**Background**

Laboratories that pipette up to 200 µL use filter tips by the thousand and already own reusable tip racks. They need a sterile, single-use reload: 96 filter tips in a sealed pack that refill an empty rack without anyone touching a tip. We mould and pack plastic laboratory consumables.

**Goals**

- Refill the whole rack in one movement, wearing gloves, with at least 12 mm of finger room.
- Hold 200 µL per tip, with at least 2 mm of air below the filter.
- Open by hand with 20 N at most. An opened pack must show it.
- Press into the rack with 20 N at most. The empty remainder must come out by finger force of 3 to 15 N, without tools.
- Mount and eject each tip with 20 N at most. Survive a careless 50 N stab on one tip.
- Serve single, 8-channel and 12-channel pipettes.
- Keep tips within 3° of upright, points 1.5 mm clear of the pack, and every tip in place if the pack is turned over.

**Constraints**

- Volume: 500,000 packs a year. Cheap, throwaway product; cost matters greatly.
- Closed pack: at most 160 x 155 x 70 mm and 80 g.
- Tip grid: 8 x 12 at 9 mm pitch.
- Pipette cone: 4.75 mm across its end, widening 0.07 mm per mm, entering 7 mm.
- Our rack: mouth 107.5 x 75.3 mm; catch edges on its long sides, 86 mm apart and 1.5 mm thick. Dividers inside may add support but must not be relied on.
- Sterilised closed, by radiation; never autoclaved. Any seal in the sterile barrier is at least 5 mm wide.
- Use at 4 to 40 °C with water and ethanol solutions.
- Name, volume, lot and expiry readable on the closed pack.
- No hand work on single tips. No mould may have more than two side actions.

## Design

**1. What the brief really loads**

Three loads matter. A 12-channel pipette pushes on a whole row at once: at 13 N a tip that is 156 N. A careless stab puts 50 N on one tip. Fingers work whatever holds the refill in the rack. Weight hardly counts: the tips and their carrier weigh 54 g, about 0.5 N.

**2. A carrier in a thin pack, not a disposable box**

- Loose tips in a bag lose at once, because someone must handle them.
- A complete throwaway box would work. With 1.2 mm PP walls around 120 x 86 x 60 mm, its shell has about 45,000 mm² of wall and weighs 49 g. With the 54 g load that is 103 g, over the limit.
- I choose a moulded wafer that carries all 96 tips, inside a clear formed blister with a peel lid. The whole pack stays under 80 g.

The height adds up from the bench: 2 mm feet, 0.4 mm floor, 2.0 mm under the points, a 57.5 mm tip and 1.1 mm under the lid, 63 mm in all.

**3. Tips that hang by weight alone**

A friction grip in each hole would keep tips still, but at 1 N each a 12-channel pick would pull up on the wafer with 12 N. So the tips only hang.

Twelve thick ribs on the collar end in shoulders that rest in a counterbore. Bearing area is 12 x 0.35 x 0.44 = 1.85 mm², so a 50 N stab shared by all twelve gives 27 MPa. PP yields at about 30.

Below the shoulder the ribs continue for 3.5 mm inside the hole and four vanes under the deck. Play is about 0.06 mm at the seat and 0.12 mm at the vanes' feet, so a tip leans less than 2°. Its mouth then wanders by less than 0.7 mm. The mouth flares to 6.2 mm, which just catches the 4.75 mm cone end at that offset.

If the pack is turned over, a tip can slide 1.1 mm to the lid and still has 2.4 mm of guide.

**4. Sealing on a ring, not on the whole taper**

A plain taper stretched 0.05 mm over its full length grips too hard. Hoop stress is 0.052/4.81 x 1400 = 15.1 MPa, the pressure is 15.1 x 0.3/2.4 = 1.89 MPa, and over 100 mm² with friction of 0.2 that is 38 N from friction alone.

So a low ring of 4.81 mm, 5.4 mm down, does the sealing. Beside it the bore is eased by 0.04 mm and only steadies the cone. The ring meets the cone 6.3 mm in, which leaves a 0.7 mm sealing stroke. Mounting force is estimated at 13 N. The hundredth counts: a ring of 4.80 mm would be stretched 0.062 mm instead of 0.052 mm and would take 22 N if friction reached 0.3, over the limit. This one then takes 22 x 0.052/0.062 = 18 N.

The filter is a bought porous PE plug, 4.5 x 3.5 mm, pressed 0.06 to 0.10 mm tight onto a step, 3 mm below the seated cone. The lowest 14.5 mm of bore holds 27 µL and the next 18 mm holds 150 µL, so 200 µL stands 9.8 mm below the filter.

**5. Letting go of the rack without breaking a hook**

A plain hook is the obvious latch. A leg 3 mm long and 1.4 mm thick, bent 0.4 mm, strains 1.5 x 1.4 x 0.4/9 = 9%, which ruins it.

Instead each long side has a tab that rocks on two bridges, 6.5 long, 5.2 wide and 1.3 mm thick. Two barbs per tab hook 0.4 mm under the rack's catch. Pinching the tab tops swings the barbs outward; at 8° they have moved 0.8 mm. Bridge strain is then 0.65 x 0.14/6.5 = 1.4%, or 20 MPa. The barbs clear at about half that angle and 5 N, and the stop is reached at 10 to 11 N. A buttress takes any harder squeeze.

The same tabs are the lifting handles, so no finger needs to touch a tip.

**6. A stiff wafer in a thin plate**

The deck is 1.4 mm thick. Under it run 11 cross webs and 7 long webs, 1.1 mm thick and 8.6 mm deep, between the holes. Rib ends 75 mm apart and a skirt 107.2 mm long centre the wafer in the rack's mouth with 0.15 mm a side.

**7. A blister that locates, opens and stacks**

- The wafer's rim rests on a ledge. Most of the bearing is near the four corners along the long walls, about 3 mm wide; the ends barely bear.
- The points come nearest the pack when an end tip leans outward by 1.06 mm and the wafer has slid over by its 0.35 mm of play. They then reach 50 + 1.06 + 0.35 = 51.41 mm from the middle, and the wall stands at 53.05 mm, which leaves 1.6 mm. The well's foot is therefore rounded by only 2.5 mm: with 3.5 mm, and 0.5 mm of play, the gap would be about 1.2 mm.
- Scoops leave 14.5 mm in front of each tab at grip height.
- The flange bows out round the scoops, so the flat seal stays 6.1 mm wide or more.
- The flange narrows toward its ends under a rectangular lid, which leaves about 20 mm of loose lid at each corner to grip.
- Empty blisters stand on dovetail lugs, 10.5 mm apart. With 3° of draft and walls 0.42 mm thick measured level, that leaves 10.5 x 0.052 - 0.42 = 0.13 mm between walls, so they do not wedge.

**8. Making the pieces**

- **Tip, 48 million a year:** medical PP, injection moulded in many cavities. Every long face tapers, the wall stays near 0.3 mm and the gate is at the flange. The ring must stretch only 0.02 mm to strip off the core.
- **Wafer:** medical PP, injection moulded, parted at the top of the rim. Two slides form the tabs' ribbed faces. The barbs sit outside the bridges, so straight-pull steel reaches their tops.
- **Blister:** PETG sheet, 0.8 mm, thermoformed over a raised tool and trimmed by router. The tool side gives an exact ledge and seal face. Steps widen upward, and the lugs are shallow enough to spring off.
- **Lid:** lacquered medical paper, die cut. The lacquer is meant to split on peeling and not reseal.
- **Label:** self-adhesive paper, die cut, printed in black with three lines of 2 mm capitals: FILTER TIPS 200 µL, the lot and the expiry date. The model's label is still blank.
- **Filter:** bought finished.

**9. Assembly**

1. Drop 96 tips into a wafer, which serves as their nest.
2. Press a filter into each, down to its step.
3. Lower the loaded wafer onto the blister's ledge.
4. Heat seal the lid round the flange.
5. Stick the label on the front wall.
6. Box and irradiate.

Every tip and filter goes in straight from above, so machines can load them.

**10. Check against the brief**

All figures are for the parts as modelled.

| Target | Verdict |
|---|---|
| 160 x 155 x 70 mm, 80 g | Met: 144 x 137 x 63.2 mm, about 77 g (54 g load, 21 g blister with 0.4 mm walls, 2 g lid) |
| 8 x 12 grid at 9 mm | Met |
| 200 µL, 2 mm of air | Met: 9.8 mm |
| Upright within 3° | Met: under 2° |
| Points 1.5 mm clear | Not shown: 2.0 mm with tips upright, 1.6 mm at nominal sizes when an end tip leans outward and the wafer has slid over. Each 0.01 mm more play in the hole takes 0.1 mm of that, so the tolerances must be worked out and the guide lengthened to suit |
| Tips stay in when turned over | Met with a flat lid; bulging in transport to be tested |
| Refill in one movement, 12 mm of finger room | Met: one wafer, 14.5 mm |
| Fit to rack and pipette cone | Nominal sizes fit: 0.15 mm a side in the mouth, barbs 0.4 mm under the catch (0.25 mm on one side if the wafer sits off centre), ring stretched 0.05 mm. But from 23 to 40 °C the skirt grows about 107.2 x 0.00012 x 17 = 0.22 mm, of 0.3 mm in all, so its length must be settled with the tolerances of wafer and rack |
| Seal 5 mm wide | Met: 6.1 mm at the narrowest |
| Opening, 20 N | To be tested: about 0.15 N/mm x 99 mm = 15 N at each end |
| Opened pack shows it | To be tested: the lacquer should split and not reseal |
| Into the rack, 20 N | To be tested: 15 N estimated |
| Release, 3 to 15 N | To be tested: about 5 N to let go, up to 8 N if the wafer sits off centre, 11 N at the stop |
| Mounting, 20 N | To be tested: 13 N expected, 18 N if friction reaches 0.3, but 22 N if the ring is also 0.01 mm too small, so its size and tolerance must be fixed before release. So light a ring grips less, so leaks must be tested too, above all in the middle of a 12-tip row |
| Ejecting, 20 N | To be tested: 9 N expected, 14 N if friction reaches 0.3, about 17 N if the ring is also 0.01 mm too small |
| 50 N stab | To be tested: 27 MPa if all twelve shoulders share it, so an uneven load, or the lower yield of PP at 40 °C, may crush them; wider ribs would then be needed. Socket and deck also unproven |
| 8 and 12 channels | To be tested, see below |
| Radiation, 4 to 40 °C, water and ethanol | To be tested |
| Readable marking | To be tested once the label is printed: three lines of 2 mm capitals on the front wall |
| No hand work on tips, two side actions | Met |
| Cost | Not costed: prices of pieces, moulds and packing are still to be worked out |

Weak spots still open:

- On the rim alone, a full 13 N on every tip would sag the middle of a 12-tip row by an estimated 0.38 mm, half the sealing stroke. The sag eases as the load falls, so the middle tips would settle at about 8.5 N instead of 13. Rack dividers would help but can't be relied on, so if those tips leak, the webs under the deck must be deeper.
- A 10 N push straight down on an unsupported tab gives 5 x 7.2/1.47 = 24.5 MPa in each bridge. In the rack the spine's foot lands and takes the push.
- The sheet may thin to about 0.2 mm at ledge and flange; sealing trials must confirm it. If the seal fails there, the sheet must be thicker and the pack's mass worked out again.

design.py (build123d, millimetres) builds the pieces and their assembly, and ends with product, the parts list, where each made piece names the folder of its shop programs. Its other words: bodies: what moves as one, the first standing still; joins: how the copies of a body hold; joints: a tree, each at 0 in the pose drawn; after: joints that move first; holds_by: the pair that keeps a setting, or hand, or load; stops: copies that meet at the end of a range; order: each copy with the way it comes from, and how far; show: about six seconds of the product at work; comes_out: pulls right out; limbs: a latch, tab or flap that bends as part of its piece; yearly: how many are made in a year; spec: the ratings, loads, sizes and flows of such a product.

FILE: design.py
"""Sterile reload of 96 filter pipette tips, 200 µL: a wafer of tips in a blister with a peel lid."""
from math import radians, tan

from build123d import *


PITCH, COLUMNS, ROWS = 9, 12, 8  # pitch 9, for multichannel pipettes

# Tip: its origin is the middle of the mouth
TIP_L, COLLAR_L = 57.5, 19.5  # the mouth lies under the lid
COLLAR_D, SHOULDER_D = 6.8, 6.5
SOCKET_D, SOCKET_TAPER, SOCKET_L = 5.2, 0.07, 10  # tip 200
SEATED, PRESS = 7, 0.04  # depth and press of a tip cone 200
SEAL_D, SEAL_DEPTH, SEAL_L = 4.81, 5.4, 0.8  # the sealing ring, which the seated cone stretches by 0.05
LEAD_IN, LEAD_IN_D = 0.5, 6.2
TIP_FLANGE_D, TIP_FLANGE_T = 7.3, 0.6
TIP_WALL = 0.3
FILTER_SEAT_D, FILTER_SEAT_END_D, FILTER_STOP_D = 4.44, 4.4, 4.2
CONE = [(25, 4.05), (43, 2.4)]  # depth and bore
ORIFICE_D = 0.5
POINT_WALL = 0.25
TIP_RIBS, THICK_RIB, THIN_RIB, THIN_RIB_H = 12, (0.55, 0.4), (0.3, 0.2), 0.1  # widths at top and foot
GUIDE_D, GUIDE_L, GUIDE_RAMP = 5.73, 3.5, 3  # the thick ribs below the shoulder, with 0.1 of play in the hole

# Filter
FILTER_D, FILTER_L = 4.5, 3.5  # as sold, 0.06 to 0.1 over its seat

# Wafer: its origin is the middle of the rim's underside
WAFER_L, RIM_T, RIM_R, RIM_CHAMFER = 112.3, 1.6, 5.5, 0.4
WAFER_W = 85
DECK_L, DECK_W, DECK_H, DECK_R = 107.2, 73.2, 4.5, 3
DECK_T, SKIRT_T, WEB_T = 1.4, 0.9, 1.1
SKIRT_H, RIB_H, RIB_T, RIB_L = 5.5, 6.2, 0.7, 75
GUSSET, GUSSET_TOP = 2, 0.2
WAFER_DRAFT = 0.6
HOLE_D, HOLE_DRAFT, VANE_T = 5.8, 0.5, 1.4  # tip hole 200
SEAT_D, SEAT_DEPTH, SEAT_FLARE = 6.7, 0.5, 0.2
TAB_TOP, TAB_NECK, TAB_TOP_W, TAB_W, TAB_R = 10.5, 7.8, 11, 20.5, 0.8
TAB_T = 1.4
LEG_H, LEG_W, NOTCH_W = 3, 4.5, 24
BRIDGE_L, BRIDGE_W, BRIDGE_T, BRIDGE_R, BRIDGE_X = 6.5, 5.2, 1.3, 0.6, 4.2
STOP_T, STOP_FOOT, STOP_HEAD, STOP_TOP, STOP_GAP = 1.15, 12, 4.5, 10, 0.75
BARB, BARB_W, BARB_X, BARB_H, BARB_FALL, RAMP_H = 0.5, 2.8, 8.6, 1.4, 0.2, 0.9
BRACE_W, BRACE_H, BRACE_L, BRACE_ANGLE, BRACE_Z = 0.9, 0.3, 10.5, 52, 5

# Blister: outside sizes at the floor of each pocket; its origin is on the bench
HEIGHT, BLISTER_DRAFT = 63, 3
WALL, LIP_R = 0.4, 0.5
FLANGE_L, FLANGE_END_W, FLANGE_R = 131, 99, 12  # the seal is 6 or more wide all round
BOW_Y, BOW_R = 69, 45  # the flange bows out round the scoops
STEP_H, STEP_W, STEP_DRAFT = 1.2, 1.2, 15  # a step stiffens its edge
FOOT_L, FOOT_W, FOOT_H, FOOT_PITCH = 27, 66, 2, 31.5
WELL_L, WELL_W, WELL_R = 106.7, 73.5, 4.5
CHAMBER_L, CHAMBER_W, CHAMBER_R, LEDGE_Z = 113.8, 86.8, 6, 38
BAY_L, BAY_W, BAY_X, BAY_Z = 17.5, 89.3, 49.1, 44
RELIEF_L, RELIEF_W, RELIEF_Z = 60, 86.1, 35
PANEL_L, PANEL_W, PANEL_Z = 50.5, 78.6, 29
SCOOP_R, SCOOP_Y, SCOOP_Z = 17.5, 41.5, 34  # 15 of finger room at each tab
LUG_L, LUG_W, LUG_X, LUG_Z, LUG_R, LUG_ANGLE = 17, 93.6, 34.3, 52.5, 0.8, 16

# Lid and label
LID_L, LID_R = 144, 1
LID_W = 137
LID_T, LABEL_T, ADHESIVE_T = 0.15, 0.1, 0.1
LABEL_L, LABEL_H, LABEL_R, LABEL_Z = 38, 12.5, 3, 19

WAFER_Z = LEDGE_Z + WALL
SEAT_Z = DECK_H - SEAT_DEPTH
MOUTH_Z = WAFER_Z + SEAT_Z + COLLAR_L
FILTER_END = SOCKET_L + FILTER_L
TAB_Y = (DECK_W + TAB_T) / 2 + BRIDGE_L
BRIDGE_Y, BRIDGE_Z = (DECK_W + BRIDGE_L) / 2, DECK_H - BRIDGE_T / 2
SPINE_Y = BRIDGE_Y + 0.2
PLACES = [((c - (COLUMNS - 1) / 2) * PITCH, (r - (ROWS - 1) / 2) * PITCH) for r in range(ROWS) for c in range(COLUMNS)]
LABEL_Y = -WELL_W / 2 - ADHESIVE_T - (LABEL_Z - FOOT_H) * tan(radians(BLISTER_DRAFT))


def drafted(length, width, corner, z, height, angle):
    """A rounded block that narrows as it rises from z, or as it hangs from z if height is negative."""
    with BuildPart(mode=Mode.PRIVATE) as block:
        with BuildSketch():
            RectangleRounded(length, width, corner)
        extrude(amount=abs(height), taper=angle)
    return Location((0, 0, z), (0 if height > 0 else 180, 0, 0)) * block.part


def socket_d(depth):
    return SOCKET_D - SOCKET_TAPER * depth


def tip_bore():
    """Half section of the bore. The ring is low enough to strip off the core pin; beside it the socket
    is eased by the press, so that the ring alone seals and the seated cone just touches the taper."""
    eased = [(depth, socket_d(depth) + PRESS) for depth in (LEAD_IN, SEAL_DEPTH - SEAL_L / 2, SEAL_DEPTH + SEAL_L / 2, SEATED)]
    socket = [(depth, socket_d(depth)) for depth in (SEATED + LEAD_IN, SOCKET_L)]
    seat = [(SOCKET_L + LEAD_IN, FILTER_SEAT_D), (FILTER_END, FILTER_SEAT_END_D), (FILTER_END, FILTER_STOP_D)]
    upper = [(d / 2, -depth) for depth, d in [(0, 0), (0, LEAD_IN_D), *eased[:2]]]
    lower = [(d / 2, -depth) for depth, d in [*eased[2:], *socket, *seat, *CONE, (TIP_L, ORIFICE_D), (TIP_L, 0)]]
    with BuildSketch(mode=Mode.PRIVATE) as bore:
        with BuildLine():
            Polyline(*lower, *upper)
            ThreePointArc(upper[-1], (SEAL_D / 2, -SEAL_DEPTH), lower[0])
        make_face()
    return bore.sketch


def make_tip():
    rows = [(1, socket_d(1) + PRESS), (SOCKET_L, socket_d(SOCKET_L) + PRESS), (FILTER_END, FILTER_SEAT_END_D), *CONE]
    skin = [(d / 2 + TIP_WALL, -depth) for depth, d in rows]
    flange = [(0, 0), (TIP_FLANGE_D / 2, 0), (TIP_FLANGE_D / 2 - 0.02, -TIP_FLANGE_T)]
    guide_end = COLLAR_L + GUIDE_L
    thick = [(COLLAR_D / 2, -LEAD_IN), (SHOULDER_D / 2, -COLLAR_L), (GUIDE_D / 2, -COLLAR_L), (GUIDE_D / 2, -guide_end),
             (FILTER_STOP_D / 2, -guide_end - GUIDE_RAMP)]
    thin = [(skin[0][0] + THIN_RIB_H, -LEAD_IN), (skin[1][0] + THIN_RIB_H, -SOCKET_L), (FILTER_SEAT_END_D / 2, -COLLAR_L)]
    with BuildPart() as tip:
        with BuildSketch(Plane.XZ):
            Polygon(*flange, *skin, (ORIFICE_D / 2 + POINT_WALL, -TIP_L), (0, -TIP_L), align=None)
        revolve()
        # Thick ribs carry the tip on its seat and keep it upright in its hole; the wall between the ribs stretches to seal
        for crest, (top_w, foot_w), start in ((thick, THICK_RIB, 0), (thin, THIN_RIB, 180 / TIP_RIBS)):
            foot = crest[-1][1]
            with BuildPart(mode=Mode.PRIVATE) as rib:
                with BuildSketch(Plane.XZ):
                    Polygon(*crest, (crest[-1][0], -LEAD_IN), align=None)
                extrude(amount=top_w, both=True)
                with BuildSketch(Plane.YZ):
                    Polygon((-top_w / 2, 0), (-foot_w / 2, foot), (foot_w / 2, foot), (top_w / 2, 0), align=None)
                extrude(amount=COLLAR_D, mode=Mode.INTERSECT)
            with PolarLocations(0, TIP_RIBS, start):
                add(rib.part)
        with BuildSketch(Plane.XZ):
            add(tip_bore())
        revolve(mode=Mode.SUBTRACT)
    return tip.part


def make_filter():
    """Porous plug at its free size; it is pressed down onto the step in the bore."""
    with BuildPart() as plug:
        Cylinder(FILTER_D / 2, FILTER_L, align=(Align.CENTER, Align.CENTER, Align.MAX))
    return plug.part


def tip_hole():
    """A flared counterbore, the seat, and the hole through deck and vanes."""
    r, seat_r = HOLE_D / 2, SEAT_D / 2
    foot_r = r + (SEAT_Z + SKIRT_H) * tan(radians(HOLE_DRAFT))
    with BuildPart() as hole:
        with BuildSketch(Plane.XZ):
            Polygon((0, -SKIRT_H), (foot_r, -SKIRT_H), (r, SEAT_Z), (seat_r, SEAT_Z), (seat_r + SEAT_FLARE, DECK_H), (0, DECK_H), align=None)
        revolve()
    return hole.part


def latch_tab():
    """The near tab: pinching its top rocks it on its two bridges and swings the barbs clear of the rack."""
    half = [(0, 0), (TAB_W / 2 - LEG_W, 0), (TAB_W / 2 - LEG_W + 0.1, -LEG_H), (TAB_W / 2 - 0.1, -LEG_H), (TAB_W / 2, RIM_T),
            (TAB_TOP_W / 2, TAB_NECK), (TAB_TOP_W / 2 - 0.1, TAB_TOP), (0, TAB_TOP)]
    lean = (TAB_TOP - RIM_T) * tan(radians(WAFER_DRAFT))
    back, front = -TAB_Y + TAB_T / 2, -TAB_Y - TAB_T / 2
    with BuildPart() as tab:
        with BuildSketch(Plane.XZ.offset(TAB_Y)) as face:
            Polygon(*half, align=None)
            mirror(about=Plane.YZ)
            fillet(face.vertices().group_by(Axis.Y)[-1], TAB_R)
        extrude(amount=TAB_T, both=True)
        with BuildSketch(Plane.YZ):
            Polygon((front, RIM_T), (front + lean, -LEG_H), (back - lean, -LEG_H), (back, RIM_T), (back - lean, TAB_TOP), (front + lean, TAB_TOP), align=None)
        extrude(amount=TAB_W, both=True, mode=Mode.INTERSECT)
        # Crossed ribs for grip
        with BuildSketch(Plane.XZ.offset(TAB_Y)):
            with Locations((0, BRACE_Z)):
                for angle in (BRACE_ANGLE, -BRACE_ANGLE):
                    SlotOverall(BRACE_L, BRACE_W, rotation=angle)
        extrude(amount=TAB_T / 2 + BRACE_H)
        # Barbs with a lead-in; their tops fall along the arc on which they swing out
        for side in (-1, 1):
            with BuildSketch(Plane.YZ.offset(side * BARB_X)):
                with Locations((back, -LEG_H)):
                    Polygon((-lean, 0), (BARB, RAMP_H), (BARB, BARB_H - BARB_FALL), (-lean, BARB_H), (-TAB_T / 2, BARB_H), (-TAB_T / 2, 0), align=None)
            extrude(amount=BARB_W / 2, both=True)
        # The bridges are the tab's spring, rounded where they are in tension
        for side in (-1, 1):
            with BuildSketch(Plane.YZ.offset(side * BRIDGE_X)):
                with Locations((-BRIDGE_Y, DECK_H)):
                    Rectangle(BRIDGE_L + SKIRT_T, BRIDGE_T + BRIDGE_R, align=(Align.CENTER, Align.MAX))
                    with Locations((0, -BRIDGE_T)):
                        RectangleRounded(BRIDGE_L + 0.1, RIM_T, BRIDGE_R, align=(Align.CENTER, Align.MAX), mode=Mode.SUBTRACT)
            extrude(amount=BRIDGE_W / 2, both=True)
        # A spine on its back meets the stop; its foot lands on the rack with the rim and takes the thumb's push
        for z, inset in ((0, lean / 4), (RIM_T, 0), (STOP_TOP, lean)):
            with BuildSketch(Plane.XY.offset(z)):
                with Locations((0, -TAB_Y)):
                    Rectangle(STOP_T - 2 * inset, TAB_Y - SPINE_Y - inset, align=(Align.CENTER, Align.MIN))
        loft(ruled=True)
    return tab.part


def tab_stop():
    """A buttress on the middle rib takes the fingers' force once the near tab has let go."""
    lean = (STOP_TOP - RIM_T) * tan(radians(WAFER_DRAFT))
    face_y = SPINE_Y - STOP_GAP
    with BuildPart() as stop:
        with BuildSketch(Plane.YZ):
            with Locations((-face_y, 0)):
                reach = face_y - (DECK_W - SKIRT_T) / 2
                Polygon((0, RIM_T), (reach, RIM_T), (reach, DECK_H), (STOP_FOOT, DECK_H), (STOP_HEAD, STOP_TOP), (lean, STOP_TOP), align=None)
        extrude(amount=STOP_T, both=True)
        with BuildSketch(Plane.XZ):
            with Locations((0, RIM_T)):
                Trapezoid(STOP_T, STOP_TOP - RIM_T, 90 - WAFER_DRAFT, align=(Align.CENTER, Align.MIN))
        extrude(amount=face_y, mode=Mode.INTERSECT)
    return stop.part


def cross_rib():
    """Runs between two columns; its ends pass through the skirt and centre the wafer in the rack."""
    thinning = (RIM_T + RIB_H) * tan(radians(WAFER_DRAFT))
    with BuildPart() as rib:
        with BuildSketch(Plane.YZ):
            Polygon((0, -RIB_H), (RIB_L / 2 - thinning, -RIB_H), (RIB_L / 2, RIM_T), (DECK_W / 2 + GUSSET_TOP, DECK_H), (0, DECK_H), align=None)
            mirror(about=Plane.YZ)
        extrude(amount=RIB_T, both=True)
        with BuildSketch(Plane.XZ):
            Polygon((0, -RIB_H), (RIB_T / 2 - thinning, -RIB_H), (RIB_T / 2, RIM_T), (RIB_T / 2, DECK_H), (0, DECK_H), align=None)
            mirror(about=Plane.YZ)
        extrude(amount=RIB_L, both=True, mode=Mode.INTERSECT)
    return rib.part


def web(plane, span, thickness, foot):
    """A drafted wall under the deck, square to the plane, from skirt to skirt."""
    with BuildPart(mode=Mode.PRIVATE) as wall:
        with BuildSketch(plane):
            with Locations((0, DECK_H - DECK_T)):
                Trapezoid(thickness, DECK_H - DECK_T - foot, 90 - WAFER_DRAFT, rotation=180, align=(Align.CENTER, Align.MIN))
        extrude(amount=(span - SKIRT_T) / 2, both=True)
    return wall.part


def make_wafer():
    under_deck = DECK_H - DECK_T
    with BuildPart() as wafer:
        # Rim, notched for the tabs
        add(drafted(WAFER_L, WAFER_W, RIM_R, RIM_T, -RIM_T, WAFER_DRAFT))
        chamfer(wafer.edges().group_by(Axis.Z)[0], RIM_CHAMFER)
        Box(NOTCH_W, WAFER_W + 1, 3 * RIM_T, mode=Mode.SUBTRACT)
        # Deck above the rim and skirt below it, hollow from underneath
        for end in (DECK_H, -SKIRT_H):
            add(drafted(DECK_L, DECK_W, DECK_R, RIM_T, end - RIM_T, WAFER_DRAFT))
        add(drafted(DECK_L - 2 * SKIRT_T, DECK_W - 2 * SKIRT_T, DECK_R - SKIRT_T, -SKIRT_H, SKIRT_H + under_deck, WAFER_DRAFT), mode=Mode.SUBTRACT)
        with GridLocations(PITCH, 0, COLUMNS - 1, 1):
            add(cross_rib())
        # Webs between the rows and columns carry a multichannel pipette; the holes cut a second, shallow grid into vanes that guide the tips
        for thickness, foot, fewer in ((WEB_T, -SKIRT_H, 1), (VANE_T, SEAT_Z - GUIDE_L, 0)):
            with GridLocations(PITCH, 0, COLUMNS - fewer, 1):
                add(web(Plane.XZ, DECK_W, thickness, foot))
            with GridLocations(0, PITCH, 1, ROWS - fewer):
                add(web(Plane.YZ, DECK_L, thickness, foot))
        # Gussets at both ends
        with BuildPart(mode=Mode.PRIVATE) as gusset:
            with BuildSketch(Plane.XZ):
                Polygon((-SKIRT_T / 2, RIM_T), (GUSSET, RIM_T), (GUSSET_TOP, DECK_H), (-SKIRT_T / 2, DECK_H), align=None)
            extrude(amount=RIB_T / 2, both=True)
        with PolarLocations(DECK_L / 2, 2), GridLocations(0, PITCH, 1, ROWS - 1):
            add(gusset.part)
        with PolarLocations(0, 2):
            add([latch_tab(), tab_stop()])
        with Locations(*PLACES):
            add(tip_hole(), mode=Mode.SUBTRACT)
    return wafer.part


def flange_outline(grow=0):
    """The outer edge of the seal, or a line so far outside it; it leaves the lid's four corners free to grip."""
    with BuildSketch(mode=Mode.PRIVATE) as outline:
        Polygon((0, -BOW_Y), (FLANGE_L / 2, -FLANGE_END_W / 2), (FLANGE_L / 2, FLANGE_END_W / 2), (0, BOW_Y), align=None)
        mirror(about=Plane.YZ)
        fillet(outline.vertices().filter_by(lambda v: abs(v.X) > 1), FLANGE_R)
        fillet(outline.vertices().filter_by(lambda v: abs(v.X) < 1), BOW_R)
        if grow:
            offset(amount=grow)
    return outline.sketch


def stacking_lug(inset):
    """A dovetail through both long walls: its foot stands on the flange of the next empty blister."""
    with BuildPart(mode=Mode.PRIVATE) as lug:
        with BuildSketch(Plane.XZ):
            with Locations((0, LUG_Z)):
                Trapezoid(LUG_L, HEIGHT + inset - LUG_Z, 90 - LUG_ANGLE, align=(Align.CENTER, Align.MIN))
            if inset:
                offset(amount=-inset)
        extrude(amount=LUG_W / 2 - inset, both=True)
        fillet(lug.edges() - lug.edges().group_by(Axis.Z)[-1], LUG_R - inset)
    return lug.part


def blister_form(inset=0):
    """The outside of the blister as one solid under a slab, or with inset the room inside it."""
    def pocket(length, width, corner, floor, radius):
        depth = HEIGHT - floor - inset
        grow = depth * tan(radians(BLISTER_DRAFT)) - inset
        with BuildPart(mode=Mode.PRIVATE) as body:
            add(drafted(length + 2 * grow, width + 2 * grow, corner + grow, HEIGHT, -depth, BLISTER_DRAFT))
            fillet(body.edges().group_by(Axis.Z)[0], radius - inset)
        return body.part

    features = [  # body, places along x, radius that blends it in
        (pocket(CHAMBER_L, CHAMBER_W, CHAMBER_R, LEDGE_Z, 1.2), [0], 0),  # its floor is the wafer's ledge
        (pocket(2 * SCOOP_R, 2 * (SCOOP_Y + SCOOP_R), SCOOP_R - 0.5, SCOOP_Z, 2.5), [0], 1.5),  # finger scoops
        (stacking_lug(inset), [-LUG_X, LUG_X], LIP_R),
        (pocket(WELL_L, WELL_W, WELL_R, FOOT_H, 2.5), [0], LIP_R),  # well for the cones; its foot stays clear of leaning points
        (pocket(FOOT_L, FOOT_W, 5, 0, 1.8), [-FOOT_PITCH, 0, FOOT_PITCH], LIP_R),  # feet
        (pocket(RELIEF_L, RELIEF_W, 3, RELIEF_Z, 2), [0], LIP_R),  # upper step under the tabs
        (pocket(PANEL_L, PANEL_W, 2, PANEL_Z, 1), [0], 0),  # lower step under the tabs
        (pocket(BAY_L, BAY_W, CHAMBER_R, BAY_Z, 2), [-BAY_X, BAY_X], 0),  # wider ends
    ]
    step_z = HEIGHT - WALL - STEP_H + inset
    with BuildPart() as form:
        for body, places, blend in features:
            with Locations(*[(x, 0) for x in places]):
                add(body)
            if blend:
                fillet(form.edges(Select.NEW).filter_by_position(Axis.Z, 0, step_z), blend + inset)
        with BuildPart():
            with Locations((0, 0, step_z)):
                Box(LID_L + 20, LID_W + 20, 4 - inset, align=(Align.CENTER, Align.CENTER, Align.MIN))
            with BuildSketch(Plane.XY.offset(step_z)):
                add(flange_outline(inset - WALL + STEP_H * tan(radians(STEP_DRAFT))))
            extrude(amount=STEP_H, taper=STEP_DRAFT, mode=Mode.SUBTRACT)
        under_flange = form.faces().filter_by(Plane.XY).sort_by(Axis.Z)[-2]
        fillet(under_flange.inner_wires()[0].edges(), LIP_R + inset)
    return form.part


def make_blister():
    with BuildPart() as blister:
        add(blister_form())
        add(blister_form(WALL), mode=Mode.SUBTRACT)
        with BuildSketch():
            add(flange_outline(STEP_W))
        extrude(amount=HEIGHT + 1, both=True, mode=Mode.INTERSECT)
    return blister.part


def make_lid():
    with BuildPart() as lid:
        with BuildSketch():
            RectangleRounded(LID_L, LID_W, LID_R)
        extrude(amount=LID_T)
    return lid.part


def make_label():
    with BuildPart() as label:
        with BuildSketch():
            RectangleRounded(LABEL_L, LABEL_H, LABEL_R)
        extrude(amount=LABEL_T)
    return label.part


if __name__ == "__main__":
    tip, plug = make_tip(), make_filter()
    assembly = Compound(children=[
        Location() * make_blister(),  # Blister-1
        Location((0, LABEL_Y, LABEL_Z), (90 + BLISTER_DRAFT, 0, 0)) * make_label(),  # Label-1
        Location((0, 0, WAFER_Z)) * make_wafer(),  # Wafer-1
        *[Location((x, y, MOUTH_Z)) * tip for x, y in PLACES],  # Tip
        *[Location((x, y, MOUTH_Z - SOCKET_L)) * plug for x, y in PLACES],  # Filter
        Location((0, 0, HEIGHT)) * make_lid(),  # Lid-1
    ])

TIPS, FILTERS = ([f"{name}-{n + 1}" for n in range(len(PLACES))] for name in ("Tip", "Filter"))
UP = [0, 0, 1]
PEEL, LIFT, PICK, PINCH = 180, 62, 60, 8
SEAL_STROKE = (socket_d(SEAL_DEPTH) + PRESS - SEAL_D) / SOCKET_TAPER
FOLD_X = FLANGE_L / 2 - 4
LID_GRIP = [6 - LID_L / 2, 6 - LID_W / 2, HEIGHT + LID_T]
TAB_GRIP = [0, -TAB_Y - TAB_T / 2, WAFER_Z + (TAB_NECK + TAB_TOP) / 2]

product = {
    "name": "Sterile filter pipette tip reload, 200 µL",
    "yearly": 500000,
    "pieces": {
        "Blister": {"folder": "blister", "material": "PETG", "finish": "clear"},
        "Label": {"folder": "label", "material": "card", "finish": "white paper"},  # self-adhesive label paper
        "Wafer": {"folder": "wafer", "material": "PP medical", "finish": "#f2d21e plastic"},
        "Tip": {"folder": "tip", "material": "PP medical", "finish": "#ebe4df plastic"},
        "Filter": {"bought": "sintered porous PE filter plug 4.5 x 3.5, 20 um pores", "material": "UHMW-PE", "finish": "white plastic", "grams": 0.04},
        "Lid": {"folder": "lid", "material": "card", "finish": "white paper"},  # lacquered medical paper
    },
    "bodies": {"pack": ["Blister-1", "Label-1", "Lid-1"], "wafer": ["Wafer-1", *TIPS[1:], *FILTERS[1:]], "tip": [TIPS[0], FILTERS[0]]},
    "joins": [
        ["Lid-1", "Blister-1", "glue"],  # a peelable heat seal all round the flange
        ["Label-1", "Blister-1", "glue"],
        *[[plug, tip, "press"] for plug, tip in zip(FILTERS, TIPS)],
        *[[tip, "Wafer-1", "rests"] for tip in TIPS[1:]],
    ],
    "joints": [
        {"name": "lift", "type": "slide", "on": "pack", "moves": "wafer", "at": [0, 0, WAFER_Z], "axis": UP, "range": [0, LIFT], "comes_out": True, "holds_by": "hand", "after": {"peel": PEEL}},
        {"name": "pick", "type": "slide", "on": "wafer", "moves": "tip", "at": [*PLACES[0], MOUTH_Z], "axis": UP, "range": [0, PICK], "comes_out": True, "holds_by": "hand", "after": {"peel": PEEL}},
    ],
    "stops": [
        {"joint": "lift", "at": 0, "between": ["Wafer-1", "Blister-1"]},
        {"joint": "pick", "at": 0, "between": [TIPS[0], "Wafer-1"]},
        *[{"joint": tab, "at": PINCH, "between": [tab, "Wafer-1"]} for tab in ("near tab", "far tab")],
    ],
    "limbs": [
        {"name": "peel", "of": "Lid-1", "box": [[-LID_L, -LID_W, -1], [FOLD_X, LID_W, 1]], "at": [FOLD_X, 0, HEIGHT + LID_T], "axis": [0, 1, 0], "range": [0, PEEL]},
        *[{"name": name, "of": "Wafer-1", "at": [0, side * BRIDGE_Y, WAFER_Z + BRIDGE_Z], "axis": [side, 0, 0], "range": [0, PINCH], "after": {"peel": PEEL},
           "box": [[-TAB_W / 2 - 0.5, min(side * BRIDGE_Y, side * WAFER_W), -LEG_H - 1], [TAB_W / 2 + 0.5, max(side * BRIDGE_Y, side * WAFER_W), TAB_TOP + 1]]}
          for name, side in (("near tab", -1), ("far tab", 1))],
    ],
    "order": [
        {"put": ["Blister-1"]},
        {"group": "load", "steps": [{"put": ["Wafer-1"]}, {"put": TIPS, "from": UP, "travel": PICK}, {"put": FILTERS, "from": UP, "travel": 15}]},
        {"put": ["@load"], "from": UP, "travel": LIFT},
        {"put": ["Lid-1"], "from": UP, "travel": 10},
        {"put": ["Label-1"], "from": [0, -1, 0], "travel": 20},
    ],
    "show": [
        {"move": {"peel": PEEL}, "seconds": 1.5},
        {"move": {"lift": LIFT}, "seconds": 1.5},
        {"move": {"near tab": PINCH, "far tab": PINCH}, "seconds": 0.5},
        {"move": {"near tab": 0, "far tab": 0}, "seconds": 0.5},
        {"move": {"pick": PICK}, "seconds": 2},
    ],
    "spec": {
        "size": [LID_L, LID_W, HEIGHT + LID_T],
        "grams": 70,
        "mates": [["Tip-1", "tip 200"], ["Wafer-1", "tip hole 200"], ["Tip-1", "pitch 9"]],
        "wetted": ["Tip-1"],
        "meets": ["water", "ethanol"],
        "range_c": [4, 40],
        # The liquid's path; the air above it goes on through the filter's pores to the pipette
        "flows": [{"of": "water", "in": [*PLACES[0], MOUTH_Z - TIP_L + 0.5], "out": [*PLACES[0], MOUTH_Z - FILTER_END - 2], "bore": ORIFICE_D}],
        "acts": [
            # 0.15 N for each mm of seal that the fold crosses: most at the two ends
            {"act": "seal peel", "joint": "peel", "from": 0, "to": PEEL, "grip": "Lid-1", "at": LID_GRIP, "hold": "Blister-1",
             "by": ["adhesive"], "curve": [[0, 0], [8, 0], [9, 13], [16, 15], [18, 3], [50, 3], [70, 5], [96, 2], [123, 5], [143, 3], [175, 3], [177, 15], [PEEL, 14]], "source": "worked"},
            {"act": "lift", "joint": "lift", "from": 0, "to": LIFT, "grip": "Wafer-1", "at": TAB_GRIP, "hold": "Blister-1",
             "by": [], "curve": [[0, 0.53], [LIFT, 0.53]], "source": "worked"},
            {"act": "latch wafer in rack", "mate": "tip rack", "from": 0, "to": LEG_H, "grip": "Wafer-1", "at": [0, -TAB_Y, WAFER_Z + TAB_TOP], "hold": "tip rack",
             "by": ["barb ramps against the tabs' bridges"], "curve": [[0, 0], [RAMP_H, 11], [BARB_H - BARB_FALL, 2], [LEG_H - 0.3, 2], [LEG_H - 0.1, 0], [LEG_H, 15]], "source": "worked"},
            {"act": "tip on", "mate": "tip cone 200", "from": 0, "to": SEATED, "grip": "Tip-1", "at": [*PLACES[0], MOUTH_Z], "hold": "Wafer-1",
             "by": ["taper in the sealing ring"], "curve": [[0, 0], [SEATED - SEAL_STROKE, 0], [SEATED, 13]], "source": "worked"},
            {"act": "tip from hole", "joint": "pick", "from": 0, "to": PICK, "grip": "Tip-1", "at": [PLACES[0][0] - TIP_FLANGE_D / 2, PLACES[0][1], MOUTH_Z - TIP_FLANGE_T], "hold": "Wafer-1",
             "by": [], "curve": [[0, 0.003], [PICK, 0.003]], "source": "worked"},
            {"act": "tip eject", "mate": "tip cone 200", "from": 0, "to": 4, "grip": "Tip-1", "at": [*PLACES[0], MOUTH_Z], "hold": "pipette",
             "by": ["taper in the sealing ring"], "curve": [[0, 0], [0.05, 9], [SEAL_STROKE, 0], [4, 0]], "source": "worked"},
            {"act": "pinch tabs", "joint": "near tab", "from": 0, "to": PINCH, "grip": "Wafer-1", "at": TAB_GRIP, "hold": "Wafer-1",
             "by": ["near tab"], "curve": [[0, 0], [PINCH, 10]], "source": "worked"},
        ],
    },
}
